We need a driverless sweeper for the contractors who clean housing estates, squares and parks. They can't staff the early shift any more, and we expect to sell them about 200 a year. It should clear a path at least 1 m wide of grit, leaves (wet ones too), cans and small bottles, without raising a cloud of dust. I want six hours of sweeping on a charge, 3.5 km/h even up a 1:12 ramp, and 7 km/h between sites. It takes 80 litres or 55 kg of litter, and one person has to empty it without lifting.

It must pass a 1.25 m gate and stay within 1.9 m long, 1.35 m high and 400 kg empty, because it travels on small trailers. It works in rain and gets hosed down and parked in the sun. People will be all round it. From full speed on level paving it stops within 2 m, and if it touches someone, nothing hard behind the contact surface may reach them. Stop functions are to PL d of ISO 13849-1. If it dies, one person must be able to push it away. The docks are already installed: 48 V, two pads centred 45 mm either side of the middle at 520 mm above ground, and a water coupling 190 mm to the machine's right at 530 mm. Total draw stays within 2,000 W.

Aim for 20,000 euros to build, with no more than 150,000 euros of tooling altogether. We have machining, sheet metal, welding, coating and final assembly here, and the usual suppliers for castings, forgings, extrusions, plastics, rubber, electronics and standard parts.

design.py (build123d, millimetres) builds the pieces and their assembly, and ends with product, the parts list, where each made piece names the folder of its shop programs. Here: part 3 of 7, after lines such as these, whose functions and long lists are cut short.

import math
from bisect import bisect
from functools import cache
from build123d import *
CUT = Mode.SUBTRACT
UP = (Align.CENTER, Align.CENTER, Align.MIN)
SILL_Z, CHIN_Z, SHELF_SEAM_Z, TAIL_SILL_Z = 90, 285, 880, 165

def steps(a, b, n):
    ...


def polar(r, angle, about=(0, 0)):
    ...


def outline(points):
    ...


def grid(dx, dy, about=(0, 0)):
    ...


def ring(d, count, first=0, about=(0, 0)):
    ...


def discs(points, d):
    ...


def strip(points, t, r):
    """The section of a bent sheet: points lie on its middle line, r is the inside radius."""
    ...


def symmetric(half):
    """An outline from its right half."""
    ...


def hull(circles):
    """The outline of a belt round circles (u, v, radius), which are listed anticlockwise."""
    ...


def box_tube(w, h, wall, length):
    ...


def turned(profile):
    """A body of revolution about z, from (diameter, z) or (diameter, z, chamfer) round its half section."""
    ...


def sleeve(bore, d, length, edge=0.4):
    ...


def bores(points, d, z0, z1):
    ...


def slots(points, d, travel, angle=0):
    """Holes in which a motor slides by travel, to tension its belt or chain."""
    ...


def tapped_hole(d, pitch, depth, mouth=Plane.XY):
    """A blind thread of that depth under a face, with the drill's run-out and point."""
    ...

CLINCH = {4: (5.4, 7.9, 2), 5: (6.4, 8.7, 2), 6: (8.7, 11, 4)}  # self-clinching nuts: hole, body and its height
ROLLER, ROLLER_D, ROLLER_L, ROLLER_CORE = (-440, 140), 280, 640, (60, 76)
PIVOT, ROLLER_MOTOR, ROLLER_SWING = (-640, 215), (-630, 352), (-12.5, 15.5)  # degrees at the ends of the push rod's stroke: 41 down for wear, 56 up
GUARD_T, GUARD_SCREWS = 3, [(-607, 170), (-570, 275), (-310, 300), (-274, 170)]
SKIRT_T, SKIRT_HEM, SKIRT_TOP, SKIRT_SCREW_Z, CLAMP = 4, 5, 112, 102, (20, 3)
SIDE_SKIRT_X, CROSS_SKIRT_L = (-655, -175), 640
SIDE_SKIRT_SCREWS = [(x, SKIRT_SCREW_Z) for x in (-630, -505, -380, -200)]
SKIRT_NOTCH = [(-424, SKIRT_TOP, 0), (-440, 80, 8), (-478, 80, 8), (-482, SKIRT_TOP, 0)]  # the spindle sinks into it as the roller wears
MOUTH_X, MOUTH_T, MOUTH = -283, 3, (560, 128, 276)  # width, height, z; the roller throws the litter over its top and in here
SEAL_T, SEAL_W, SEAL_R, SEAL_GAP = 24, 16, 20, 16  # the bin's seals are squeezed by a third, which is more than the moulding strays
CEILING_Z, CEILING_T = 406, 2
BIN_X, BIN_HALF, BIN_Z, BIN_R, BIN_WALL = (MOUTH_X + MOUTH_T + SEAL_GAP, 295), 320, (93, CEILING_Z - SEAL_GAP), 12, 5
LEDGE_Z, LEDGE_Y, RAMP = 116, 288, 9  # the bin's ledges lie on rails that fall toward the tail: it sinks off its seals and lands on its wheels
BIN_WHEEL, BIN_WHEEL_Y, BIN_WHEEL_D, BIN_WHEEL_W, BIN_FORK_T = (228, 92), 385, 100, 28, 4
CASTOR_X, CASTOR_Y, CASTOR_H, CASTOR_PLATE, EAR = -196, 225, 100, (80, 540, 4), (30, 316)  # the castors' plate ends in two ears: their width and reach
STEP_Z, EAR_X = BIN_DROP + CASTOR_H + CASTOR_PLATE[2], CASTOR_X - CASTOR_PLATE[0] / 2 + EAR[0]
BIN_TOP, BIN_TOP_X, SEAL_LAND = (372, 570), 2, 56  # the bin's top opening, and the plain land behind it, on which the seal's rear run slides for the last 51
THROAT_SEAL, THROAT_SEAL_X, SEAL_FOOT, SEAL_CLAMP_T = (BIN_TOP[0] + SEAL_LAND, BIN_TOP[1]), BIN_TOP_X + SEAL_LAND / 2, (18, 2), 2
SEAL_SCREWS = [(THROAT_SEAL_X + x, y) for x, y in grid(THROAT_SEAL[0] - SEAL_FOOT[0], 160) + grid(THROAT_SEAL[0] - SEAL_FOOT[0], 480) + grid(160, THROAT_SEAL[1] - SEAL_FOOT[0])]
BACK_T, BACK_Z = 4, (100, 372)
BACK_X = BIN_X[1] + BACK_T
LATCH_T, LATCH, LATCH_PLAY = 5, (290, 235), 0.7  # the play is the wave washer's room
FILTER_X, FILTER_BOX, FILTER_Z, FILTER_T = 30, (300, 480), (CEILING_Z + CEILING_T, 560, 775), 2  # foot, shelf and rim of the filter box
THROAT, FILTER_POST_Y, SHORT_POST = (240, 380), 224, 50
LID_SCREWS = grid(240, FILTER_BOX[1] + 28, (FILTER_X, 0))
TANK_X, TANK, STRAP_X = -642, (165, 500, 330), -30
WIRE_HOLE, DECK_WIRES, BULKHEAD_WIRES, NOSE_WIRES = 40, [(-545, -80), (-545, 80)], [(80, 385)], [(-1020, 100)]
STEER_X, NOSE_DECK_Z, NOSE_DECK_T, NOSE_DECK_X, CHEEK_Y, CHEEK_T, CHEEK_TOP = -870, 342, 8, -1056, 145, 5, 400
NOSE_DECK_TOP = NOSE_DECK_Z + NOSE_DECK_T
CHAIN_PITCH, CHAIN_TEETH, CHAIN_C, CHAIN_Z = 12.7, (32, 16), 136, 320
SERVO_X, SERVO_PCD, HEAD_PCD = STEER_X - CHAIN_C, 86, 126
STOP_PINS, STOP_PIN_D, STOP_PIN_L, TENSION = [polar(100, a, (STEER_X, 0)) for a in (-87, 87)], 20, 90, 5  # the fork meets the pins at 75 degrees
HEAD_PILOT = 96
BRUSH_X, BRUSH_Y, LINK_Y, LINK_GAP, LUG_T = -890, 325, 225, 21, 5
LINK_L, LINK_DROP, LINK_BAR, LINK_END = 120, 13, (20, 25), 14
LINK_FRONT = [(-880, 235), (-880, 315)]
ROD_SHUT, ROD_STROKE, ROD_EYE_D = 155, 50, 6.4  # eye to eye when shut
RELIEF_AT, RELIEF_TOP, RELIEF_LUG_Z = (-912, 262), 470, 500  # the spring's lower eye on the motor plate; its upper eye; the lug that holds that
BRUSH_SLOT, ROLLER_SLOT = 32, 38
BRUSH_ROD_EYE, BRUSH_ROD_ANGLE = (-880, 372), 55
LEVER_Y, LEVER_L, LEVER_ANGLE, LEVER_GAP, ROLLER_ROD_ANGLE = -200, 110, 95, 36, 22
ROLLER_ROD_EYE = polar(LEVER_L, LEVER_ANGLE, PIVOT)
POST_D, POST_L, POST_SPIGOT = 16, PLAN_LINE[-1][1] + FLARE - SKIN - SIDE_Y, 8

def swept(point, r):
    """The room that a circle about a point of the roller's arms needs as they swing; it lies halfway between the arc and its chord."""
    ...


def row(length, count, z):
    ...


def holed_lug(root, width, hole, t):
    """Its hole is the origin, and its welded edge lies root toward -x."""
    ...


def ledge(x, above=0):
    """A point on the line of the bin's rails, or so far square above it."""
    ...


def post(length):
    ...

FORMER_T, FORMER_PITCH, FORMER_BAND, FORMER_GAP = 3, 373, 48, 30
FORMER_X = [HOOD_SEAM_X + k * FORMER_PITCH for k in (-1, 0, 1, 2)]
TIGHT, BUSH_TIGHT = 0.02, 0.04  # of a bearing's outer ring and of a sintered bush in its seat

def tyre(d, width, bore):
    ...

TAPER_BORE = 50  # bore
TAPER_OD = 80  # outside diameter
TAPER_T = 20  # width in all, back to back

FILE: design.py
# ================================================================ steering and drive wheel
DRIVE_R, DRIVE_W, DRIVE_RATIO, CASE_PCD, OUTPUT_PCD = 125, 64, 36, 120, 72
CROWN_Z, FORK_T, LEG_Y, STEM_PCD = 262, 12, -36, 80
STEM_Z = CROWN_Z + FORK_T
SPROCKET_T, ROLLER_CHAIN_D = 6, 8.5  # 08B-1
SPROCKET_Z = CHAIN_Z - SPROCKET_T / 2
CONE_Z, HEAD_TOP = (352, 427), 448  # backs of the two 32010 cones
# The stem bears a kerb's 9 kN at the axle with 180 MPa. The wheel's leads come down its bore, on the steering axis, and leave by a slanted port over the motor.
STEM_FLANGE, STEM_SHOULDER, STEM_ROOT_R, STEM_TOP, STEM_THREAD = 100, 60, 0.8, CONE_Z[1] + 13, 16
STEM_BORE, STEM_FLOOR, PORT_D, PORT_Z, PORT_DIP, LEAD_STAY_Z = 24, 314, 23, 318, 30, 830
PORT = Plane((0, 0, PORT_Z), x_dir=(1, 0, 0), z_dir=(0, *polar(-1, PORT_DIP)))
CROWN_BOLTS, SPROCKET_BOLTS = ([polar(STEM_PCD / 2, end + s * turn) for end in (0, 180) for s in (-1, 1)] for turn in (30, 55))
CAP_PCD, CAP_T, ENCODER_D, ENCODER_PCD = 91, 4, 48, 64
BRAKE_LEVER = (-49, -102)


def make_fork_crown():
    with BuildPart() as crown:
        with BuildSketch(Plane.XY.offset(CROWN_Z)):
            add(outline([(-55, LEG_Y - FORK_T - 6, 6), (55, LEG_Y - FORK_T - 6, 6), (55, -11, 10), (108, -11, 4), (108, 11, 4), (55, 11, 10), (55, 52, 20), (-55, 52, 20)]))
            add(discs(CROWN_BOLTS, 9) + discs([(0, 0)], 30.2), mode=CUT)
        extrude(amount=FORK_T)
    return crown.part


def make_fork_leg():
    with BuildPart() as leg:
        with BuildSketch(Plane.XZ.offset(-LEG_Y)):
            with Locations((0, DRIVE_R)):
                Circle(74)
            add(symmetric([(70, DRIVE_R), (48, CROWN_Z)]))
            add(discs([(0, DRIVE_R)], 101) + discs(ring(CASE_PCD, 6, 0, (0, DRIVE_R)), 9), mode=CUT)
        extrude(amount=FORK_T)
    return leg.part


def stem_blank():
    journal = TAPER_BORE + TIGHT
    with BuildPart() as stem:
        add(turned([(0, STEM_Z - 5), (30, STEM_Z - 5, 0.5), (30, STEM_Z), (STEM_FLANGE, STEM_Z, 0.5), (STEM_FLANGE, SPROCKET_Z, 0.5), (STEM_SHOULDER, SPROCKET_Z), (STEM_SHOULDER, CONE_Z[0], 1), (journal, CONE_Z[0]),
                    (journal, CONE_Z[1] - 4), (TAPER_BORE, CONE_Z[1] - 3), (TAPER_BORE, STEM_TOP, 1.2), (STEM_BORE, STEM_TOP), (STEM_BORE, STEM_FLOOR), (0, STEM_FLOOR - 0.3 * STEM_BORE)]))
        fillet(stem.edges().filter_by(GeomType.CIRCLE).filter_by_position(Axis.Z, CONE_Z[0] - 0.1, CONE_Z[0] + 0.1).sort_by(SortBy.RADIUS)[0], STEM_ROOT_R)
    return stem.part


def make_steering_stem():
    with BuildPart() as stem:
        add(stem_blank())
        add(PORT.location * turned([(0, -0.3 * PORT_D), (PORT_D, 0), (PORT_D, STEM_FLANGE), (0, STEM_FLANGE)]), mode=CUT)
        add([tapped_hole(8, 1.25, STEM_THREAD, Plane((*p, z), z_dir=(0, 0, way))) for bolts, z, way in ((CROWN_BOLTS, STEM_Z, -1), (SPROCKET_BOLTS, SPROCKET_Z, 1)) for p in bolts], mode=CUT)
    return stem.part


def make_lead_stay():
    """It holds the wheel's leads on the steering axis, where they have half a metre to twist in."""
    return holed_lug(STEER_X - FORMER_X[0] - FORMER_T / 2, WIRE_HOLE + 16, WIRE_HOLE, FORMER_T)


def make_steering_head():
    low, high, seat, barrel, flange = CONE_Z[0] + TAPER_T, CONE_Z[1] - TAPER_T, TAPER_OD - TIGHT, TAPER_OD + 22, HEAD_PCD + 20
    with BuildPart() as head:
        add(turned([(seat, NOSE_DECK_Z, 0.5), (HEAD_PILOT, NOSE_DECK_Z, 0.5), (HEAD_PILOT, NOSE_DECK_TOP), (flange, NOSE_DECK_TOP, 0.5), (flange, NOSE_DECK_TOP + 12, 0.5), (barrel, NOSE_DECK_TOP + 12), (barrel, HEAD_TOP, 0.5),
                    (seat, HEAD_TOP, 0.5), (seat, high), (TAPER_OD - 8, high), (TAPER_OD - 8, low), (seat, low)]))
        add(bores(ring(HEAD_PCD, 4), 9, NOSE_DECK_TOP, NOSE_DECK_TOP + 12), mode=CUT)
        add([tapped_hole(4, 0.7, 9, Plane((*p, HEAD_TOP))) for p in ring(CAP_PCD, 3)], mode=CUT)
    return head.part


def make_head_cap():
    with BuildPart() as cap:
        with BuildSketch():
            Circle(CAP_PCD / 2 + 7)
            add(discs(ring(CAP_PCD, 3), 4.5) + discs([(0, 0)], ENCODER_D + 0.2) + discs(ring(ENCODER_PCD, 2, 90), 4), mode=CUT)
        extrude(amount=CAP_T)
    return cap.part


def pitch_radius(teeth):
    return CHAIN_PITCH / 2 / math.sin(math.pi / teeth)


def sprocket_teeth(teeth):
    r, seat = pitch_radius(teeth), ROLLER_CHAIN_D / 2 + 0.05
    gap = outline([(r - seat / math.sin(math.radians(35)), 0, seat), *[(r + 6, s * (6 + seat / math.sin(math.radians(35))) * math.tan(math.radians(35))) for s in (-1, 1)]])
    with BuildSketch() as wheel:
        Circle(r + 2)
        with PolarLocations(0, teeth):
            add(gap, mode=CUT)
    return wheel.sketch


def make_stem_sprocket():
    with BuildPart() as wheel:
        with BuildSketch():
            add(sprocket_teeth(CHAIN_TEETH[0]))
            add(discs([(0, 0)], STEM_SHOULDER + 0.2) + discs(SPROCKET_BOLTS, 9), mode=CUT)
        extrude(amount=SPROCKET_T)
    return wheel.part


def make_servo_sprocket():
    with BuildPart() as wheel:
        with BuildSketch():
            add(sprocket_teeth(CHAIN_TEETH[1]))
        extrude(amount=SPROCKET_T)
        with Locations((0, 0, -16)):
            Cylinder(22, 16, align=UP)
        add(bores([(0, 0)], 20, -16, SPROCKET_T) + [keyway(20, 6, -16, SPROCKET_T), Solid.make_cylinder(3, 22, Plane((0, 0, -9), z_dir=(0, 1, 0)))], mode=CUT)
    return wheel.part


def keyway(shaft, key, z0, z1):
    """The slot in a hub, toward +x."""
    return Solid.make_box(shaft / 2 + key / 2 - 0.2, key, z1 - z0, Plane((0, -key / 2, z0)))


def key_seat(shaft, key, length, z):
    """The pocket in a shaft, toward +x, for a round-ended key whose middle is at z."""
    with BuildPart() as seat:
        with BuildSketch(Plane.YZ.offset(shaft / 2 - key / 2 - 0.5).shift_origin((shaft / 2 - key / 2 - 0.5, 0, z))):
            SlotOverall(length, key, rotation=90)
        extrude(amount=key)
    return seat.part


def make_chain():  # its side plates are drawn as two bands
    big, small = map(pitch_radius, CHAIN_TEETH)
    loop = lambda grow: hull([(0, 0, big + grow), (-CHAIN_C, 0, small + grow)])
    lean = math.degrees(math.asin((big - small) / CHAIN_C))
    on_big = [polar(big, k * 360 / CHAIN_TEETH[0]) for k in range(int((90 + lean) * CHAIN_TEETH[0] / 360) + 1)]
    on_small = [polar(small, 180 - k * 360 / CHAIN_TEETH[1], (-CHAIN_C, 0)) for k in range(int((90 - lean) * CHAIN_TEETH[1] / 360) + 1)]
    a, b = Vector(*on_big[-1]), Vector(*on_small[-1])
    free = [tuple(a + (b - a) * t)[:2] for t in steps(0, 1, round((b - a).length / CHAIN_PITCH))[1:-1]]
    rollers = [(x, s * y) for x, y in on_big + free + on_small for s in ((1, -1) if y > 0.01 else (1,))]
    with BuildPart() as chain:
        for side in (-1, 1):
            with BuildSketch(Plane.XY.offset(side * 3.85)):
                add(loop(5.9))
                add(loop(-5.9), mode=CUT)
            extrude(amount=side * 3)
        add(bores(rollers, ROLLER_CHAIN_D, -8.5, 8.5))
    return chain.part


def make_servo_case():
    with BuildPart() as case:
        with BuildSketch():
            RectangleRounded(80, 80, 10)
        extrude(amount=95)
        with BuildSketch(Plane.XY.offset(95)):
            RectangleRounded(60, 60, 7)
        extrude(amount=95)
        add(bores([(0, 0)], 50, -4, 0) + bores([(0, 0)], 54, 190, 212))
        add(bores([(0, 0)], 20.1, -4, 40) + bores(ring(SERVO_PCD, 4, 45), 6, 0, 14), mode=CUT)
    return case.part


def make_servo_shaft():
    with BuildPart() as shaft:
        add(turned([(0, -52), (20, -52, 1), (20, 39.9), (0, 39.9)]))
        add(key_seat(20, 6, 20, -38), mode=CUT)
    return shaft.part


# The wheel drive lies along z, which points to the right: z = 0 is the tyre's middle.
def make_drive_reducer():
    with BuildPart() as case:
        add(turned([(100, LEG_Y), (138, LEG_Y, 1), (138, 22, 3), (96.2, 22), (96.2, 6), (26, 6), (26, -14), (100, -14)]))
        add(bores(ring(CASE_PCD, 6), 8, LEG_Y, LEG_Y + 18), mode=CUT)
    return case.part


def make_drive_output():
    with BuildPart() as flange:
        add(turned([(0, 6.1), (96, 6.1), (96, 28, 1), (40, 28), (40, 32, 0.5), (0, 32)]))
        add(bores(ring(OUTPUT_PCD, 5), 8, 12, 28), mode=CUT)
    return flange.part


def make_drive_stator():
    return turned([(15.1, -14), (100, -14), (100, -88, 3), (15.1, -88), (15.1, -80), (57, -80), (57, -22), (15.1, -22)])


def make_drive_rotor():
    return turned([(0, 5.5), (22, 5.5), (22, -13.5), (15, -13.5), (15, -22.1), (56, -22.1), (56, -79.9), (15, -79.9), (15, -107), (0, -107)])


def make_drive_brake():
    with BuildPart() as brake:
        add(turned([(15.4, -88), (98, -88), (98, -93), (92, -93), (92, -96), (98, -96), (98, -108, 2), (15.4, -108)]))
        add(Solid.make_cylinder(3, 12, Plane((BRAKE_LEVER[0], 0, BRAKE_LEVER[1]), z_dir=(1, 0, 0))), mode=CUT)
    return brake.part


def make_brake_lever():  # it is reached under the wheel guard's rim, and frees the wheel for pushing; drawn at rest
    with BuildPart() as lever:
        add(turned([(0, -9), (6, -9, 0.5), (6, 0), (8, 0), (8, 33), (0, 33)]))
        with Locations((0, 0, 38)):
            Sphere(10)
    return lever.part


def make_drive_encoder():
    return turned([(0, -108), (42, -108), (42, -119, 2), (0, -119)])


def make_drive_tyre():
    return tyre(2 * DRIVE_R, DRIVE_W, 170)


def make_drive_rim():
    with BuildPart() as rim:
        add(turned([(40.2, 28), (150, 28), (162, 22), (162, -28), (170, -28), (170, 28), (156, 32), (40.2, 32)]))
        add(bores(ring(OUTPUT_PCD, 5), 9, 28, 32), mode=CUT)
    return rim.part


# ================================================================ main roller
ARM_FACE, ARM_T, FLATS, PIVOT_SHAFT_D = 351, 8, 18, 24.92
HOUSING_PCD, MOTOR_PCD, BEARING_W = 70, 88, 20.6  # a double-row 3204 bears the pulley's overhang by itself
JOURNAL, SPINDLE_END, BELT_Y, BELT_W = ARM_FACE - 1, 397, 386, 15
HOUSING_SEAT, HOUSING_LIP = JOURNAL - ARM_FACE - ARM_T, 2  # where the bearing begins, from the arm's outer face, and the lip behind it
CIRCLIP_T, CIRCLIP_B, CIRCLIP_LUG, CIRCLIP_HOLE, CIRCLIP_GAP = 1.75, 4.4, 6.4, 2.5, 7.3  # bore circlip DIN 472, 47 x 1.75
CIRCLIP_Z, CIRCLIP_GROOVE, CIRCLIP_SLOT, CIRCLIP_EDGE = HOUSING_SEAT + BEARING_W, 49.5, 1.85, 3.8  # its groove to DIN 472, and the bore left beyond it
ROLLER_PLAY, DRIVE_SLOT = 2.5, 20  # at each end of the brush's plastic core: room to grow when warm, and the depth of the dog's slot
COLLAR_Y = ROLLER_L / 2 + ROLLER_PLAY
PULLEY_TEETH, BELT_PITCH = (64, 16), 5  # HTD 5M
DOG_Y, KEY_Y, SET_SCREW_Y = COLLAR_Y - DRIVE_SLOT + 5, BELT_Y - 5, BELT_Y - 16
BELT_C, BELT_ANGLE = math.dist(ROLLER, ROLLER_MOTOR), math.degrees(math.atan2(ROLLER_MOTOR[1] - ROLLER[1], ROLLER_MOTOR[0] - ROLLER[0]))
BELT_COVER_R, BELT_COVER_T, BELT_POSTS = 62, 2.5, (90, 200)  # the posts stand between the belt's runs, so far from the roller


def pulley_radius(teeth):
    return teeth * BELT_PITCH / math.pi / 2 - 0.57


def shaft_hole():
    with BuildSketch() as hole:
        Circle(12.6)
        Rectangle(30, FLATS + 0.2, mode=Mode.INTERSECT)
    return Pos(*PIVOT) * hole.sketch


def make_idler_arm():
    with BuildPart() as arm:
        with BuildSketch(Plane.XZ):
            add(hull([(*PIVOT, 22), (*ROLLER, 43)]))
            add(shaft_hole(), mode=CUT)
            add(discs([ROLLER], 56.2) + discs(ring(HOUSING_PCD, 3, 90, ROLLER), 6), mode=CUT)
        extrude(amount=ARM_T / 2, both=True)
    return arm.part


def make_drive_arm():
    with BuildPart() as arm:
        with BuildSketch(Plane.XZ):
            add(hull([(*PIVOT, 22), (*ROLLER, 43), (*ROLLER_MOTOR, 56)]))
            add(shaft_hole(), mode=CUT)
            add(discs([ROLLER], 56.2) + discs(ring(HOUSING_PCD, 3, 90, ROLLER), 6) + slots([ROLLER_MOTOR], 50.3, TENSION, BELT_ANGLE) + slots(ring(MOTOR_PCD, 4, 0, ROLLER_MOTOR), 7, TENSION, BELT_ANGLE), mode=CUT)
        extrude(amount=ARM_T / 2, both=True)
    return arm.part


def make_pivot_shaft():
    end = ARM_FACE + ARM_T - 0.5
    with BuildPart() as shaft:
        add(turned([(0, -end), (PIVOT_SHAFT_D, -end, 1), (PIVOT_SHAFT_D, end, 1), (0, end)]))
        for side in (-1, 1):
            add(tapped_hole(8, 1.25, 18, Plane((0, 0, side * end), z_dir=(0, 0, side))), mode=CUT)
            with Locations(*[(0, s * (FLATS / 2 + 5), side * (ARM_FACE + 5)) for s in (-1, 1)]):
                Box(30, 10, 10, mode=CUT)
        with Locations((0, 0, LEVER_Y)):
            Cylinder(4, 30, rotation=(0, 90, 0), mode=CUT)
    return shaft.part


def make_lever_hub():
    half, end = LEVER_GAP / 2, LEVER_GAP / 2 + LUG_T + 2.5
    with BuildPart() as hub:
        add(turned([(25, -end, 0.5), (34, -end, 0.5), (34, -half), (40, -half), (40, half), (34, half), (34, end, 0.5), (25, end, 0.5)]))
        Cylinder(4, 50, rotation=(0, 90, 0), mode=CUT)
    return hub.part


def float_slot(eye, angle, length):
    """The push rod's pin lifts at eye, and is free for that length toward angle."""
    return slots([polar(length / 2, angle, eye)], 6.2, length - 0.2, angle)


def make_lift_lever():
    with BuildPart() as lever:
        with BuildSketch(Plane.XZ):
            add(hull([(*PIVOT, 25), (*polar(ROLLER_SLOT, ROLLER_ROD_ANGLE, ROLLER_ROD_EYE), 11), (*ROLLER_ROD_EYE, 11)]))
            add(discs([PIVOT], 34.3) + float_slot(ROLLER_ROD_EYE, ROLLER_ROD_ANGLE, ROLLER_SLOT), mode=CUT)
        extrude(amount=LUG_T / 2, both=True)
    return lever.part


def housing_blank():
    inner, outer, seat = HOUSING_SEAT - HOUSING_LIP, CIRCLIP_Z + CIRCLIP_SLOT + CIRCLIP_EDGE, 47 - TIGHT
    return turned([(40, inner, 0.5), (56, inner, 0.5), (56, 0), (84, 0, 0.5), (84, 8, 0.5), (56, 8), (56, outer, 0.5), (seat, outer, 0.5), (seat, HOUSING_SEAT), (40, HOUSING_SEAT)])

def make_bearing_housing():
    """z runs outward from the arm's outer face. A lip and a circlip locate the bearing both ways."""
    with BuildPart() as housing:
        add(housing_blank())
        with Locations((0, 0, CIRCLIP_Z)):
            Cylinder(CIRCLIP_GROOVE / 2, CIRCLIP_SLOT, align=UP, mode=CUT)
        add(bores(ring(HOUSING_PCD, 3, 90), 6.6, 0, 8), mode=CUT)
    return housing.part


def make_bearing_circlip():
    outer = CIRCLIP_GROOVE / 2  # it presses on the groove's floor
    reach, across = outer - CIRCLIP_LUG + CIRCLIP_HOLE, CIRCLIP_GAP / 2 + CIRCLIP_HOLE  # a plier hole from the middle of the ring, and of the gap
    turn = math.asin(across / reach)
    with BuildPart() as clip:
        with BuildSketch() as flat:
            Circle(outer + CIRCLIP_B)
            with Locations((0, -0.2 * CIRCLIP_B)):
                Circle(outer - 0.8 * CIRCLIP_B, mode=CUT)  # off centre: the ring thins toward its lugs
            with Locations(Rot(0, 0, math.degrees(turn)) * Pos(-CIRCLIP_GAP / 4, -outer)):
                Rectangle(2 * CIRCLIP_HOLE + CIRCLIP_GAP / 2, 2 * CIRCLIP_LUG)
            mirror(about=Plane.YZ)
            Circle(outer, mode=Mode.INTERSECT)
            Rectangle(CIRCLIP_GAP, 2 * outer, align=(Align.CENTER, Align.MAX), mode=CUT)
            fillet(flat.vertices(), 0.2 * CIRCLIP_B)
            add(discs([(s * across, -reach * math.cos(turn)) for s in (-1, 1)], CIRCLIP_HOLE), mode=CUT)
        extrude(amount=CIRCLIP_T)
    return clip.part


def make_roller_spindle():
    """z runs outward from the robot's middle plane. The brush floats between the two spindles' collars."""
    end = COLLAR_Y
    with BuildPart() as spindle:
        add(turned([(0, end - 50), (ROLLER_CORE[0] - 0.2, end - 50, 3), (ROLLER_CORE[0] - 0.2, end), (70, end, 0.5), (70, end + 4, 0.5), (26, end + 4), (26, JOURNAL, 0.3), (20, JOURNAL), (20, SPINDLE_END - 0.5, 1), (0, SPINDLE_END - 0.5)]))
        add([tapped_hole(8, 1.25, 18, Plane.XY.offset(SPINDLE_END - 0.5)), key_seat(20, 6, 20, KEY_Y)], mode=CUT)
        with Locations((0, 0, DOG_Y)):
            Cylinder(4, 70, rotation=(0, 90, 0), mode=CUT)
    return spindle.part


def make_spindle_sleeve():
    return sleeve(20.1, 28, SPINDLE_END - JOURNAL - BEARING_W)


def make_roller_brush():  # each row of tufts is drawn as a vane
    bore, core = ROLLER_CORE
    with BuildPart() as brush:
        with BuildSketch():
            Circle(core / 2)
            with PolarLocations(0, 8, 22.5):
                add(outline([(core / 2 - 3, -4), polar(ROLLER_D / 2, -6), (ROLLER_D / 2, 0), polar(ROLLER_D / 2, 6), (core / 2 - 3, 4)]))
            Circle(bore / 2, mode=CUT)
        extrude(amount=ROLLER_L / 2, both=True)
        with Locations(*[(0, 0, s * ROLLER_L / 2) for s in (-1, 1)]):
            Box(core + 2, 8.1, 2 * DRIVE_SLOT, mode=CUT)  # the drive slots
    return brush.part


def pulley(teeth, bore, hub, first, flanged):
    r, low, high = pulley_radius(teeth), BELT_Y - BELT_W / 2 - 1, BELT_Y + BELT_W / 2 + 1
    with BuildPart() as part:
        add([sleeve(bore, hub, SPINDLE_END - first).moved(Pos(0, 0, first)), washer(bore, 2 * r, high - low).moved(Pos(0, 0, low))])
        if flanged:
            add([washer(bore, 2 * r + 7, 1.5).moved(Pos(0, 0, z)) for z in (low - 1.5, high)])
        add(bores(ring(2 * r - 1, teeth), 3.1, low, high), mode=CUT)
    return part.part


def make_roller_pulley():
    with BuildPart() as part:
        add(pulley(PULLEY_TEETH[0], 20, 28, JOURNAL + BEARING_W, flanged=False))
        add(keyway(20, 6, JOURNAL, SPINDLE_END), mode=CUT)
    return part.part


def make_motor_pulley():
    with BuildPart() as part:
        add(pulley(PULLEY_TEETH[1], 14, 24, SET_SCREW_Y - 5, flanged=True))
        add(Solid.make_cylinder(2.5, 14, Plane((0, 0, SET_SCREW_Y), z_dir=(1, 0, 0))), mode=CUT)
    return part.part


def make_roller_belt():  # drawn without its teeth
    loop = lambda grow: hull([(*at, pulley_radius(teeth) + grow) for at, teeth in zip((ROLLER, ROLLER_MOTOR), PULLEY_TEETH)])
    with BuildPart() as band:
        with BuildSketch(Plane.XZ):
            add(loop(2))
            add(loop(0.02), mode=CUT)
        extrude(amount=BELT_W / 2, both=True)
    return band.part


def belt_cover_block(less):
    """x runs from the roller to its motor, and z outward from the drive arm's face."""
    with BuildPart() as block:
        with BuildSketch(Plane.XY.offset(-10)):
            with Locations((BELT_C / 2, 0)):
                SlotCenterToCenter(BELT_C, 2 * (BELT_COVER_R - less))
        extrude(amount=SHORT_POST + BELT_COVER_T + 10 - less, taper=4)
        fillet(block.faces().sort_by(Axis.Z)[-1].edges(), 10 - less)
    return block.part


def make_belt_cover():
    with BuildPart() as cover:
        add(belt_cover_block(0))
        add([belt_cover_block(BELT_COVER_T), *bores([(x, 0) for x in BELT_POSTS], 5.5, SHORT_POST, SHORT_POST + BELT_COVER_T)], mode=CUT)
        split(bisect_by=Plane.XY.offset(0.5))
    return cover.part


def make_roller_motor():
    with BuildPart() as motor:
        add(turned([(14.1, ARM_FACE + 3), (50, ARM_FACE + 3), (50, ARM_FACE), (108, ARM_FACE, 2), (108, ARM_FACE - 165, 4), (70, ARM_FACE - 165), (70, ARM_FACE - 190, 3), (0, ARM_FACE - 190), (0, ARM_FACE - 150), (61, ARM_FACE - 150), (61, ARM_FACE - 25), (14.1, ARM_FACE - 25)]))
        add(bores(ring(MOTOR_PCD, 4), 6, ARM_FACE - 14, ARM_FACE), mode=CUT)
    return motor.part


def make_roller_rotor():
    with BuildPart() as rotor:
        add(turned([(0, ARM_FACE - 149.9), (60, ARM_FACE - 149.9), (60, ARM_FACE - 25.1), (14, ARM_FACE - 25.1), (14, SPINDLE_END, 0.5), (0, SPINDLE_END)]))
        with Locations((8.5, 0, SPINDLE_END - 15)):
            Box(5, 14, 36, mode=CUT)  # the set screw's flat
    return rotor.part


def make_guard_plate():
    x0, x1 = SIDE_SKIRT_X
    with BuildPart() as guard:
        with BuildSketch(Plane.XZ):
            add(outline([(x0, SILL_Z, 3), (x1, SILL_Z, 3), (x1, SKIRT_TOP, 3), (-262, SKIRT_TOP, 6), (-262, 318, 30), (-545, 318, 10), (-617, 250, 30), (-617, SKIRT_TOP, 6), (x0, SKIRT_TOP, 3)]))
            add(swept(ROLLER, 19), mode=CUT)
            add(discs(GUARD_SCREWS, 6.6) + discs(SIDE_SKIRT_SCREWS, CLINCH[5][0]), mode=CUT)
        extrude(amount=GUARD_T / 2, both=True)
    return guard.part


def skirt(length, low, t):
    with BuildPart() as part:
        with BuildSketch():
            add(symmetric([(length / 2, low, 2), (length / 2, SKIRT_TOP, 2)]))
            add(discs(row(length, 4, SKIRT_SCREW_Z), 5.5), mode=CUT)
        extrude(amount=t)
    return part.part


def side_strip_edge(low, belly=()):
    x0, x1 = SIDE_SKIRT_X
    return [(x0, low, 2), *belly, (x1, low, 2), (x1, SKIRT_TOP, 2), *SKIRT_NOTCH, (x0, SKIRT_TOP, 2)]


def side_strip(edge, t):
    with BuildPart() as part:
        with BuildSketch():
            add(outline([p if p[2] else p[:2] for p in edge]))
            add(discs(SIDE_SKIRT_SCREWS, 5.5), mode=CUT)
        extrude(amount=t)
    return part.part


def make_side_skirt():
    return side_strip(side_strip_edge(SKIRT_HEM), SKIRT_T)


def make_rear_skirt():
    return skirt(CROSS_SKIRT_L, SKIRT_HEM, SKIRT_T)


SLITS, SLIT_W, SLIT_TOP = steps(-CROSS_SKIRT_L / 2, CROSS_SKIRT_L / 2, 8)[1:-1], 4, 86


def make_front_skirt():
    """Slit into flaps, which cans and bottles push aside."""
    with BuildPart() as part:
        add(make_rear_skirt())
        with Locations(*[(x, 0) for x in SLITS]):
            Box(SLIT_W, 2 * SLIT_TOP, 3 * SKIRT_T, mode=CUT)
    return part.part


def make_side_clamp():
    low = SKIRT_TOP - CLAMP[0]
    return side_strip(side_strip_edge(low, [(-496, low, 4), (-492, 68, 12), (-432, 68, 12), (-420, low, 4)]), CLAMP[1])


def make_cross_clamp():
    return skirt(CROSS_SKIRT_L, SKIRT_TOP - CLAMP[0], CLAMP[1])


# ================================================================ side brushes and push rods
BRUSH_D, DISC_D, DISC_Z, FLANGE_PCD = 450, 210, (118, 138), 90
MOTOR_PLATE_Z, MOTOR_PLATE_T, GEARBOX_PCD = 180, 5, 104
NOZZLE, BRUSH_TILT = (-1005, 265), 3
TILTED = Pos(BRUSH_X - BRUSH_D / 2, 0) * Rot(0, -BRUSH_TILT, 0) * Pos(BRUSH_D / 2 - BRUSH_X, 0)  # a brush leans onto its leading edge, which sweeps inward


def make_brush_bristles():  # the tufts are drawn as one ribbed cone
    tufts = 60
    with BuildPart() as bristles:
        for z, r, deep in ((0, BRUSH_D / 2, 9), (DISC_Z[0], DISC_D / 2 - 5, 4)):
            with BuildSketch(Plane.XY.offset(z)):
                Polygon(*[polar(r - deep * (k % 2), 180 * k / tufts) for k in range(2 * tufts)], align=None)
        loft(ruled=True)
        Cone(BRUSH_D / 2 - 55, DISC_D / 2 - 35, DISC_Z[0], align=UP, mode=CUT)
    return bristles.part


def make_brush_disc():
    with BuildPart() as disc:
        add(turned([(34, DISC_Z[0]), (DISC_D, DISC_Z[0]), (DISC_D - 4, DISC_Z[1], 6), (34, DISC_Z[1])]))
        add(bores(ring(FLANGE_PCD, 3, 60), 9, *DISC_Z), mode=CUT)
    return disc.part


def make_brush_flange():
    z = DISC_Z[1]
    with BuildPart() as flange:
        add(turned([(15, z, 0.5), (108, z, 0.5), (108, z + 8, 0.5), (34, z + 8), (34, z + 32, 1), (15, z + 32, 0.5)]))
        add(bores(ring(FLANGE_PCD, 3, 60), 8, z, z + 8) + [keyway(15, 5, z, z + 32)], mode=CUT)
    return flange.part


def make_brush_motor():
    with BuildPart() as motor:
        with BuildSketch():
            RectangleRounded(90, 90, 8)
        extrude(amount=65)
        add(turned([(0, 65), (82, 65), (82, 165, 5), (0, 165)]))
        add(bores([(0, 0)], 34, -4, 0))
        add(bores([(0, 0)], 20.1, -4, 40) + bores(ring(GEARBOX_PCD, 4, 45), 6, 0, 14), mode=CUT)
    return motor.part


def make_brush_shaft():
    z = DISC_Z[1]
    with BuildPart() as shaft:
        add(turned([(0, z + 0.5), (15, z + 0.5, 0.5), (15, z + 32), (20, z + 32), (20, MOTOR_PLATE_Z + MOTOR_PLATE_T + 39.9), (0, MOTOR_PLATE_Z + MOTOR_PLATE_T + 39.9)]))
        add(bores([(0, 0)], 6, z, z + 18) + [key_seat(15, 5, 20, z + 17)], mode=CUT)
    return shaft.part


def make_motor_plate():
    """Drawn for the right side, about its middle plane; the left one is turned over."""
    inner = LINK_Y - LINK_GAP / 2 - LUG_T - 8
    with BuildPart() as plate:
        with BuildSketch():
            add(outline([(-912, inner, 6), (-842, inner, 6), (-838, BRUSH_Y + 50, 10), (-940, BRUSH_Y + 50, 10), (-940, NOZZLE[1] + 14, 8), (NOZZLE[0] - 13, NOZZLE[1] + 14, 10), (NOZZLE[0] - 13, NOZZLE[1] - 14, 10), (-935, NOZZLE[1] - 14, 12)]))
            add(discs([(BRUSH_X, BRUSH_Y)], 34.3) + discs(ring(GEARBOX_PCD, 4, 45, (BRUSH_X, BRUSH_Y)), 6.6) + discs([NOZZLE], 10) + discs([RELIEF_AT], 6), mode=CUT)
        extrude(amount=MOTOR_PLATE_T / 2, both=True)
    return plate.part


def make_carrier_cheek():
    x, z = BRUSH_ROD_EYE
    u, v = polar(-BRUSH_SLOT, BRUSH_ROD_ANGLE, BRUSH_ROD_EYE)
    foot = [(TILTED * Pos(end, 0, MOTOR_PLATE_Z + MOTOR_PLATE_T)).position for end in (-898, -846)]
    with BuildPart() as cheek:
        with BuildSketch(Plane.XZ):
            add(outline([*[(p.X, p.Z) for p in foot], (x + 22, 325, 30), (x + 12, z + 13, 10), (x - 6, z + 13, 10), (u - 13, v + 4, 12), (u - 13, v - 16, 12), (x - 22, 300, 30)]))
            add(discs(LINK_FRONT, 12.2) + float_slot(BRUSH_ROD_EYE, BRUSH_ROD_ANGLE + 180, BRUSH_SLOT), mode=CUT)
        extrude(amount=LUG_T / 2, both=True)
    return cheek.part


def make_lift_link():
    with BuildPart() as link:
        with BuildSketch():
            with Locations((LINK_L / 2, 0)):
                Rectangle(LINK_L + 2 * LINK_END, LINK_BAR[1])
            add(discs([(0, 0), (LINK_L, 0)], 16), mode=CUT)
        extrude(amount=LINK_BAR[0] / 2, both=True)
    return link.part


EYE_D, EYE_T, EYE_UP, RELIEF_D, RELIEF_WIRE = 14, 7, 12, 15, 1.6  # eye bolts DIN 444 M6, and the relief spring between them
RELIEF_FOOT = (TILTED * Pos(*RELIEF_AT, MOTOR_PLATE_Z + MOTOR_PLATE_T + EYE_UP)).position
RELIEF_L = RELIEF_TOP - RELIEF_FOOT.Z


def eye_bolt(length):
    """Its eye is the origin, along y; the shank points to -z."""
    with BuildPart() as bolt:
        add(turned([(0, -length), (6, -length, 0.6), (6, 0), (0, 0)]))
        Cylinder(EYE_D / 2, EYE_T, rotation=(90, 0, 0))
        Cylinder(3, EYE_D, rotation=(90, 0, 0), mode=CUT)
    return bolt.part


def make_relief_spring():  # along z from eye to eye; its coils are drawn as a tube
    inside = RELIEF_D / 2 - RELIEF_WIRE
    hook = 3 + math.sqrt(inside**2 - (EYE_T / 2) ** 2)
    with BuildPart() as spring:
        with BuildSketch(Plane.XY.offset(hook + 2)):
            Circle(RELIEF_D / 2)
            Circle(inside, mode=CUT)
        extrude(amount=RELIEF_L - 2 * (hook + 2))
        for z, way in ((hook, 1), (RELIEF_L - hook, -1)):
            start = Vector(0, *polar(way, 30))
            with BuildSketch(Plane(Vector(0, 0, z) + start * (RELIEF_D - RELIEF_WIRE) / 2, z_dir=start.cross(Vector(1, 0, 0)))):
                Circle(RELIEF_WIRE / 2)
            revolve(axis=Axis((0, 0, z), (-1, 0, 0)), revolution_arc=185)
    return spring.part


def make_relief_lug():
    return holed_lug(FORMER_X[0] - FORMER_T / 2 - RELIEF_FOOT.X, 24, 6.6, LUG_T)


GRIP, LEVER_GRIP, PIN_PLAY = LINK_GAP + 2 * LUG_T, LEVER_GAP + 2 * LUG_T, 0.8  # across a pair of welded lugs
PINS = {"link": (11.95, 18, 10, 1.2), "rod": (6, 11, 5, 0.7)}  # shank, head, the E-clip's groove and thickness (DIN 6799)


def headed_pin(d, head, groove, clip, grip=GRIP):
    z = -grip - PIN_PLAY
    return turned([(0, 3), (head, 3, 0.5), (head, 0), (d, 0), (d, z), (groove, z), (groove, z - clip - 0.05), (d, z - clip - 0.05), (d, z - clip - 3, 0.6), (0, z - clip - 3)])


def make_link_pin():
    return headed_pin(*PINS["link"])


def make_rod_pin():
    return headed_pin(*PINS["rod"])


def make_float_pin():
    return headed_pin(*PINS["rod"], LEVER_GRIP)


# The push rod's rear pin is its origin, along y; it pushes toward +z and its motor lies at -x.
def make_rod_housing():
    with BuildPart() as housing:
        with BuildSketch(Plane.XY.offset(14)):
            with Locations((-19, 0)):
                SlotCenterToCenter(38, 44)
        extrude(amount=30)
        fillet(housing.edges().filter_by(Axis.Z, reverse=True), 2.5)
        with BuildSketch(Plane.XZ):
            add(outline([(-10, 15), (-10, -10, 9.9), (10, -10, 9.9), (10, 15)]))
            Circle(ROD_EYE_D / 2, mode=CUT)
        extrude(amount=10, both=True)
        add(bores([(0, 0)], 33, 44, ROD_SHUT - 24) + bores([(-38, 0)], 38, 44, 102))
        add(bores([(0, 0)], 20.1, 42, ROD_SHUT), mode=CUT)
    return housing.part


def make_push_rod():
    with BuildPart() as rod:
        add(turned([(0, 42), (20, 42), (20, ROD_SHUT + 10, 2), (0, ROD_SHUT + 10)]))
        with Locations((0, 0, ROD_SHUT)):
            Cylinder(ROD_EYE_D / 2, 30, rotation=(90, 0, 0), mode=CUT)
    return rod.part


def make_nozzle():
    return turned([(1, -16), (9, -16), (13, -9), (13, 0), (10, 0), (10, 8), (6, 8), (7, 22), (4, 22), (4, -10), (1, -10)])


# ================================================================ bin
BIN_BOLTS = grid(420, 180, (0, 245))
HANDLE_D, HANDLE_Y, HANDLE_Z, HANDLE_R = 22, 250, (310, 772), 66
HANDLE_KNEE, HANDLE_LEAN = 400, 3  # it leans back, which leaves a gloved hand 54 behind the grip
BAR, BAR_Z = 20, 112
BIN_FORK_Y = [s * (BIN_WHEEL_Y + k * (BIN_WHEEL_W + BIN_FORK_T + 1) / 2) for s in (-1, 1) for k in (-1, 1)]
LATCH_STUDS = [(s * LATCH[0], LATCH[1]) for s in (-1, 1)]
LATCH_STOPS = [(s * (LATCH[0] - 15.4), LATCH[1] - 14.05) for s in (-1, 1)]  # one pin stops a latch both ways; its lever's weight keeps it shut
STEP_X = (-125, -85)  # the floor steps up over two swivel castors
CASTOR_D, CASTOR_W, CASTOR_TRAIL, CASTOR_TOP, CASTOR_HOLES = 75, 25, 24, (77, 67, 2.5), (60, 50)
CASTORS = [(CASTOR_X, s * CASTOR_Y) for s in (-1, 1)]
CASTOR_BOLTS = [p for middle in CASTORS for p in grid(*CASTOR_HOLES, middle)]
DRAIN, DRAIN_D = (255, 0), 24


def bin_body(less):
    (x0, x1), (z0, z1) = BIN_X, BIN_Z
    with BuildPart() as block:
        with Locations(((x0 + x1) / 2, 0, (z0 + z1) / 2)):
            Box(x1 - x0 - 2 * less, 2 * (BIN_HALF - less), z1 - z0 - 2 * less)
        for side in (-1, 1):
            with BuildSketch(Plane.XZ.offset(side * (LEDGE_Y - less))):
                add(outline([(x0, z0 - 1), (x1, z0 - 1), ledge(x1, less), ledge(x0, less)]))
            extrude(amount=side * 50, mode=CUT)
        fillet(block.edges().filter_by(lambda e: abs(abs(e.center().Y) - LEDGE_Y + less) < 0.01 and 1 < abs((e @ 0 - e @ 1).Z) < abs((e @ 0 - e @ 1).X)), 5 + less)
        lean = math.atan2(STEP_Z - z0, STEP_X[1] - STEP_X[0])
        top, foot = (x + less * math.tan(lean / 2) for x in STEP_X)
        with BuildSketch(Plane.XZ):
            add(outline([(x0, z0 + less), (foot, z0 + less), (top, STEP_Z + less, BIN_R + less), (x0, STEP_Z + less)]))
        extrude(amount=BIN_HALF, both=True, mode=CUT)
        fillet(block.edges().filter_by(Axis.Y).group_by(Axis.Z)[0].sort_by(Axis.X)[0], 2 * BIN_R - less)
        ends = [e for k in (0, -1) for e in block.faces().sort_by(Axis.X)[k].edges()]
        low = lambda e: abs(abs(e.center().Y) - LEDGE_Y + less) < 0.01 and e.center().Z < STEP_Z + less + 0.01
        outer = lambda e: abs(abs(e.center().Y) - BIN_HALF + less) < 0.01
        fillet(ends + [e for e in block.edges() if e not in ends and (low(e) or outer(e))], BIN_R - less)
    return block.part


def bin_mouth():
    return symmetric([(MOUTH[0] / 2, MOUTH[2] - MOUTH[1] / 2, 20), (MOUTH[0] / 2, MOUTH[2] + MOUTH[1] / 2, 20)])


def bin_throat():
    return outline([(*grid(*BIN_TOP, (BIN_TOP_X, 0))[k], 20) for k in (0, 1, 3, 2)])


def make_bin():
    with BuildPart() as part:
        add(bin_body(0))
        add(bin_body(BIN_WALL), mode=CUT)
        with BuildSketch(Plane.YZ.offset(BIN_X[0])):
            add(bin_mouth())
        extrude(amount=BIN_WALL + 1, mode=CUT)
        with BuildSketch(Plane.XY.offset(BIN_Z[1])):
            add(bin_throat())
        extrude(amount=-BIN_WALL - 1, mode=CUT)
        with BuildSketch(Plane.YZ.offset(BIN_X[1])):
            add(discs(BIN_BOLTS, 6.6))
        extrude(amount=-BIN_WALL - 1, mode=CUT)
        add(bores([DRAIN], DRAIN_D, BIN_Z[0], BIN_Z[0] + BIN_WALL + 1), mode=CUT)
        add(bores(CASTOR_BOLTS, 6.6, STEP_Z, STEP_Z + BIN_WALL + 1), mode=CUT)
    return part.part


def make_bin_back():
    with BuildPart() as back:
        with BuildSketch(Plane.YZ.offset(BIN_X[1])):
            add(symmetric([(BIN_HALF, BACK_Z[0], 10), (BIN_HALF, BACK_Z[1], 20)]))
            add(discs(BIN_BOLTS, 6.6) + discs(LATCH_STUDS, 8.2) + discs(LATCH_STOPS, 6.1), mode=CUT)
        extrude(amount=BACK_T)
    return back.part


def make_bin_handle():
    leg = [(0, HANDLE_Z[0]), (0, HANDLE_KNEE), ((HANDLE_Z[1] - HANDLE_KNEE) * math.tan(math.radians(HANDLE_LEAN)), HANDLE_Z[1])]
    with BuildPart() as handle:
        with BuildLine() as path:
            FilletPolyline(*[(x, side * HANDLE_Y, z) for side in (-1, 1) for x, z in leg[::-side]], radius=HANDLE_R)
        with BuildSketch(Plane((0, -HANDLE_Y, HANDLE_Z[0]))):
            Circle(HANDLE_D / 2)
            Circle(HANDLE_D / 2 - 2, mode=CUT)
        sweep(path=path.line)
    return handle.part


BAR_L = 2 * BIN_FORK_Y[-1] + 16


def make_bin_bar():
    return box_tube(BAR, BAR, 1.5, BAR_L)


def make_bin_fork():
    x, z = BIN_WHEEL
    with BuildPart() as fork:
        with BuildSketch(Plane.XZ):
            add(outline([(x - 13, z - 13, 11), (x + 13, z - 13, 11), (x + 28, z + 36, 8), (BACK_X - 14, z + 36, 6), (BACK_X - 14, BAR_Z - BAR / 2), (BACK_X, BAR_Z - BAR / 2), (BACK_X, 158, 10), (x - 26, 158, 10)]))
            add(discs([BIN_WHEEL], 8.5), mode=CUT)
        extrude(amount=BIN_FORK_T / 2, both=True)
    return fork.part


def make_bin_tyre():
    return turned([(78, -BIN_WHEEL_W / 2 + 2), (BIN_WHEEL_D, -BIN_WHEEL_W / 2 + 2, 4), (BIN_WHEEL_D, BIN_WHEEL_W / 2 - 2, 4), (78, BIN_WHEEL_W / 2 - 2)])


def make_bin_wheel():
    half = [(8.1, BIN_WHEEL_W / 2), (22, BIN_WHEEL_W / 2), (24, 4), (70, 4), (72, 11), (78, 11)]
    return turned(half + [(d, -z) for d, z in half[::-1]])


def make_castor_plate():
    (length, width, t), (_, reach) = CASTOR_PLATE, EAR
    half = [(CASTOR_X + length / 2, width / 2, 6), (EAR_X, width / 2, 10), (EAR_X, reach, 6), (CASTOR_X - length / 2, reach, 10)]
    with BuildPart() as plate:
        with BuildSketch(Plane.XY.offset(STEP_Z - t)):
            add(outline(half + [(x, -y, r) for x, y, r in half[::-1]]))
            add(discs(CASTOR_BOLTS, 6.6), mode=CUT)
        extrude(amount=t)
    return plate.part


def make_castor_top():
    with BuildPart() as top:
        with BuildSketch():
            RectangleRounded(*CASTOR_TOP[:2], 6)
            add(discs(grid(*CASTOR_HOLES), 6.6), mode=CUT)
        extrude(amount=-CASTOR_TOP[2])
        add(bores([(0, 0)], 50, -10, 0))
    return top.part


def make_castor_fork():
    axle = (CASTOR_TRAIL, CASTOR_D / 2 - CASTOR_H)
    with BuildPart() as fork:
        with BuildSketch(Plane.XZ):
            add(outline([(-18, -16), (axle[0] - 8, axle[1] - 10, 8), (axle[0] + 12, axle[1] - 10, 8), (18, -16)]))
        extrude(amount=CASTOR_W / 2 + 2.5, both=True)
        Box(CASTOR_H, CASTOR_W + 0.4, 2 * CASTOR_H, mode=CUT)
        add(bores([(0, 0)], 50, -18, -10.1))
        with Locations((axle[0], 0, axle[1])):
            Cylinder(4, CASTOR_W + 9, rotation=(90, 0, 0))
    return fork.part


def make_castor_wheel():
    return turned([(8.1, -CASTOR_W / 2), (CASTOR_D, -CASTOR_W / 2, 4), (CASTOR_D, CASTOR_W / 2, 4), (8.1, CASTOR_W / 2)])


def make_bin_latch():
    """Its tongue points to +x and lies in the side plate's slot; z = 0 is its face toward the bin."""
    with BuildPart() as latch:
        with BuildSketch():
            add(hull([(0, 0, 14), (40, 0, 9)]))
        extrude(amount=LATCH_T)
        with BuildSketch(Plane.XZ):
            add(strip([(0, LATCH_T / 2), (-34, LATCH_T / 2), (-78, 46)], LATCH_T, 6))
        extrude(amount=11, both=True)
        Cylinder(4.1, 3 * LATCH_T, mode=CUT)
    return latch.part


def make_latch_stud():
    shoulder = LATCH_T + LATCH_PLAY
    return turned([(0, -BACK_T), (8, -BACK_T, 0.5), (8, shoulder, 0.2), (4.6, shoulder), (4.6, shoulder + 1.5), (6, shoulder + 1.5), (6, shoulder + 10.5, 0.7), (0, shoulder + 10.5)])


def seal(width, height, t=SEAL_T):
    with BuildPart() as part:
        with BuildSketch():
            RectangleRounded(width + 2 * SEAL_W, height + 2 * SEAL_W, SEAL_R + SEAL_W)
            RectangleRounded(width, height, SEAL_R, mode=CUT)
        extrude(amount=t)
    return part.part


def bung(hole, wall, bore=0):
    """Rubber, a little larger than its hole, with a barb behind the wall."""
    return turned([(bore, -wall - 5), (hole - 1, -wall - 5), (hole + 1.6, -wall - 0.5), (hole + 0.5, -wall - 0.5), (hole + 0.5, 0), (hole + 10, 0), (hole + 10, 4, 1), (bore, 4)])


def make_mouth_seal():  # a hollow sponge strip, drawn solid
    return seal(*MOUTH[:2])


def make_throat_seal():  # a hollow, slip-coated sponge bulb, drawn solid
    with BuildPart() as bulb:
        add(seal(*THROAT_SEAL, SEAL_T - SEAL_FOOT[1]))
        fillet(bulb.edges().group_by(Axis.Z)[0], SEAL_W / 2 - 1)
    return bulb.part


def make_seal_foot():  # of dense rubber, extruded with the bulb
    wide, t = SEAL_FOOT
    with BuildPart() as foot:
        with BuildSketch(Plane.XY.offset(CEILING_Z - t)):
            with Locations((THROAT_SEAL_X, 0)):
                RectangleRounded(*(size + 2 * SEAL_W for size in THROAT_SEAL), SEAL_R + SEAL_W)
                RectangleRounded(*(size - 2 * wide for size in THROAT_SEAL), 5, mode=CUT)
            add(discs(SEAL_SCREWS, 5.5), mode=CUT)
        extrude(amount=t)
    return foot.part


def make_seal_clamp():
    with BuildPart() as frame:
        with BuildSketch(Plane.XY.offset(CEILING_Z - SEAL_FOOT[1] - SEAL_CLAMP_T)):
            with Locations((THROAT_SEAL_X, 0)):
                RectangleRounded(*(size - 1 for size in THROAT_SEAL), SEAL_R)
                RectangleRounded(*(size - 2 * SEAL_FOOT[0] for size in THROAT_SEAL), 5, mode=CUT)
            add(discs(SEAL_SCREWS, 5.5), mode=CUT)
        extrude(amount=SEAL_CLAMP_T)
    return frame.part


# ================================================================ filter, fan and water
# Filter and shaker frame float between the foam seal and two rubber rings, so the shaker shakes only them. Both come out by the hatch behind the right door
FILTER_SEAL_T, FILTER_GAP, FILTER_H, SHAKER_T = 12, 8, 44, 5
FILTER_TOP = FILTER_Z[1] + FILTER_GAP + FILTER_H
RING_D, RING_H, RING_SQUEEZE = 30, 12, 2
FILTER_POST_L = FILTER_GAP + FILTER_H + SHAKER_T + RING_H - RING_SQUEEZE
HATCH_Z, HATCH_WINDOW, HATCH_PLATE, HATCH_SEAL_T, HATCH_GAP = 685, (FILTER_BOX[0], 126), (380, 162), 6, 4
HATCH_KNOBS, HATCH_FLANGE = [(s * 177, HATCH_Z) for s in (-1, 1)], 20
LID_WIRE = (170, 10)  # the shaker's lead: y, and its grommet's hole
FAN_PCD, FAN_EYE, FAN_H, FAN_OUTLET, SHAKER_FEET = 236, 110, 74, (25, 105), (64, 44)
TANK_R, TANK_WALL, NECK, NECK_AT = 22, 4, (56, 20), (28, -150)  # the neck's diameter and height
OUTLET, INLET, STRAP_GROOVE, STRAP_W = (40, 34), (40, 290), 9, 30  # x and z of the outlet on the left and the inlet on the right
PROBE_AT, PROBE_D = (28, 150), 24
OVERFLOW, OVERFLOW_D, OVERFLOW_BORE, OVERFLOW_OUT = (-180, 295), 25, 19, 32  # y and z in the front wall; it is the vent too, and ten times the inlet's section
TANK_RIBS, TANK_RIB_R, TANK_RIB_DEEP = (-80, 80), 18, 10


def filter_wall(length):
    """Drawn for the right side, about the box's middle."""
    y = (FILTER_BOX[1] + FILTER_T) / 2
    with BuildPart() as wall:
        with BuildSketch(Plane.YZ):
            add(strip([(y, FILTER_Z[0]), (y, FILTER_Z[2] - FILTER_T / 2), (y + 23, FILTER_Z[2] - FILTER_T / 2)], FILTER_T, FILTER_T))
        extrude(amount=length / 2, both=True)
        add(bores([(x - FILTER_X, y) for x, y in LID_SCREWS if y > 0], CLINCH[5][0], FILTER_Z[2] - FILTER_T, FILTER_Z[2]), mode=CUT)
    return wall.part


def make_filter_side():
    return filter_wall(FILTER_BOX[0] + 2 * FILTER_T)


def make_hatch_side():
    half, wide, low = FILTER_BOX[0] / 2 + FILTER_T, HATCH_PLATE[0] / 2, HATCH_Z - HATCH_PLATE[1] / 2
    with BuildPart() as wall:
        add(filter_wall(2 * wide))
        with BuildSketch(Plane.XZ.offset(-FILTER_BOX[1] / 2)):
            add([outline([(s * half, FILTER_Z[0]), (s * wide, FILTER_Z[0]), (s * wide, low), (s * half, low - 30)]) for s in (-1, 1)] + discs(HATCH_KNOBS, CLINCH[5][0]))
            with Locations((0, HATCH_Z)):
                RectangleRounded(*HATCH_WINDOW, 3)
        extrude(amount=-FILTER_T, mode=CUT)
    return wall.part


def make_filter_hatch():
    """Its long edges are folded outward, so that it presses the seal all the way between the knobs."""
    (length, height), t = HATCH_PLATE, FILTER_T
    with BuildPart() as hatch:
        with BuildSketch(Plane.YZ):
            add(strip([(-height / 2, HATCH_FLANGE), (-height / 2, t / 2), (height / 2, t / 2), (height / 2, HATCH_FLANGE)], t, t))
        extrude(amount=length / 2, both=True)
        fillet(hatch.edges().filter_by(Axis.Y).group_by(Axis.Z)[-1], 5)
        add(bores([(x, 0) for x, _ in HATCH_KNOBS], 5.5, 0, t), mode=CUT)
    return hatch.part


def make_hatch_seal():
    with BuildPart() as part:
        with BuildSketch():
            RectangleRounded(*(size + 2 * SEAL_W for size in HATCH_WINDOW), SEAL_W)
            RectangleRounded(*HATCH_WINDOW, 3, mode=CUT)
        extrude(amount=HATCH_SEAL_T)
    return part.part


def make_filter_seal():
    return seal(*THROAT, FILTER_SEAL_T)


def make_filter_post():
    return post(FILTER_POST_L)


def make_filter_end():
    with BuildPart() as wall:
        with BuildSketch(Plane.YZ):
            add(symmetric([(FILTER_BOX[1] / 2, FILTER_Z[0]), (FILTER_BOX[1] / 2, FILTER_Z[2])]))
        extrude(amount=FILTER_T / 2, both=True)
    return wall.part


def make_filter_shelf():
    with BuildPart() as shelf:
        with BuildSketch():
            Rectangle(*FILTER_BOX)
            RectangleRounded(*THROAT, 20, mode=CUT)
        extrude(amount=FILTER_T)
    return shelf.part


def make_filter_lid():
    with BuildPart() as lid:
        with BuildSketch(Plane.XY.offset(FILTER_Z[2])):
            with Locations((FILTER_X, 0)):
                RectangleRounded(FILTER_BOX[0] + 10, FILTER_BOX[1] + 48, 6)
            add(discs(LID_SCREWS, 5.5) + discs([(FILTER_X, 0)], FAN_EYE) + discs(ring(FAN_PCD, 4, 45, (FILTER_X, 0))[1:], 5.5) + discs([(FILTER_X, LID_WIRE[0])], LID_WIRE[1]), mode=CUT)
        extrude(amount=FILTER_T)
    return lid.part


def make_filter():  # the porous medium is drawn as a solid fold
    length, width = FILTER_BOX[0] - 2, 2 * FILTER_POST_Y - POST_D - 2
    with BuildPart() as panel:
        Box(length, width, FILTER_H, align=UP)
        Box(*THROAT, FILTER_H, align=UP, mode=CUT)
        with Locations((0, 0, 3)):
            Box(length - 24, width - 24, FILTER_H, align=UP, mode=CUT)
        with BuildSketch(Plane.YZ):
            folds = [(y, 4 + (FILTER_H - 8) * (k % 2)) for k, y in enumerate(steps(-width / 2 + 6, width / 2 - 6, 34))]
            Polygon(*folds, *[(y, z + 4) for y, z in folds[::-1]], align=None)
        extrude(amount=length / 2 - 6, both=True)
    return panel.part


def make_shaker_frame():
    with BuildPart() as frame:
        with BuildSketch():
            RectangleRounded(150, 2 * FILTER_POST_Y + 26, 10)
            add(slots([(0, s * (FILTER_POST_Y + 10)) for s in (-1, 1)], POST_D + 4, 20, 90) + discs(grid(*SHAKER_FEET), 5) + discs(grid(72, 170) + grid(72, 310), 54), mode=CUT)
        extrude(amount=SHAKER_T)
    return frame.part


def make_shaker_motor():
    with BuildPart() as motor:
        Box(SHAKER_FEET[0] + 14, SHAKER_FEET[1] + 14, 4, align=UP)
        add(Solid.make_cylinder(23, 76, Plane((0, -38, 26), z_dir=(0, 1, 0))))
        add(bores(grid(*SHAKER_FEET), 5.5, 0, 4) + [Solid.make_cylinder(3.05, 30, Plane((0, 8, 26), z_dir=(0, 1, 0)))], mode=CUT)
    return motor.part


def make_shaker_weight():
    with BuildPart() as weight:
        add(turned([(0, 8.1), (6, 8.1), (6, 66), (0, 66)]))
        with Locations((7, 0, 40)):  # 120 N at 3000 rpm: 3 g on filter and frame
            Cylinder(17, 24, align=UP)
    return weight.part

def make_fan_case():
    with BuildPart() as case:
        with BuildSketch():
            Circle(105)
            add(outline([(0, FAN_OUTLET[0]), (185, FAN_OUTLET[0]), (185, FAN_OUTLET[1]), (0, FAN_OUTLET[1])]))
        extrude(amount=FAN_H)
        with BuildSketch(Plane.XY.offset(3)):
            Circle(102)
            add(outline([(0, 28), (185, 28), (185, 102), (0, 102)]))
        extrude(amount=68, mode=CUT)
        for at in ring(FAN_PCD, 4, 45)[1:]:
            with BuildSketch():
                add(hull([(*at, 9), (at[0] * 0.85, at[1] * 0.85, 12)]))
            extrude(amount=3)
        add(bores([(0, 0)], 84, 74, 120) + bores([(182, y) for y in steps(36, 94, 7)], 3, 2, 72))  # the motor, and the outlet's finger guard
        add(bores([(0, 0)], FAN_EYE, 0, 3) + bores([(0, 0)], 10.1, 70, 110) + bores(ring(FAN_PCD, 4, 45)[1:], 5.5, 0, 3), mode=CUT)
    return case.part


def make_fan_wheel():
    with BuildPart() as wheel:
        add(turned([(0, 64), (180, 64), (180, 67), (10, 67), (10, 109.9), (0, 109.9)]))
        with BuildSketch(Plane.XY.offset(10)):
            with PolarLocations(70, 9):
                Rectangle(42, 2, rotation=35)
        extrude(amount=54)
    return wheel.part


def tank_body(less):
    with BuildPart() as block:
        with Locations((0, 0, TANK[2] / 2)):
            Box(*(size - 2 * less for size in TANK))
        fillet(block.edges(), TANK_R - less)
        with BuildSketch(Plane.XZ):
            edge, top = STRAP_W / 2 + 0.2 + less, TANK[2] - less
            with Locations((STRAP_X, 0)):
                add(symmetric([(edge, top - STRAP_GROOVE, *[less] * bool(less)), (edge + 0.3, top, 6 - less), (edge + 8, top), (edge + 8, top + 4)]))
        extrude(amount=TANK[1], both=True, mode=CUT)
        with Locations((*NECK_AT, TANK[2] - 10)):
            Cylinder(NECK[0] / 2 - less, NECK[1] + 10 - less, align=UP)
        fillet(block.edges().filter_by(lambda e: e.geom_type == GeomType.CIRCLE and abs(e.radius - NECK[0] / 2 + less) < 0.01).sort_by(Axis.Z)[0], 1 + less)
        add(bores([(s * (TANK[0] / 2 + TANK_RIB_R - TANK_RIB_DEEP), y) for s in (-1, 1) for y in TANK_RIBS], 2 * (TANK_RIB_R + less), 0, TANK[2]), mode=CUT)
        fillet([e for e in block.edges(Select.LAST) if abs(abs(e.center().Y) - TANK_RIBS[1]) < 2 * TANK_RIB_R], 10 - less)
    return block.part
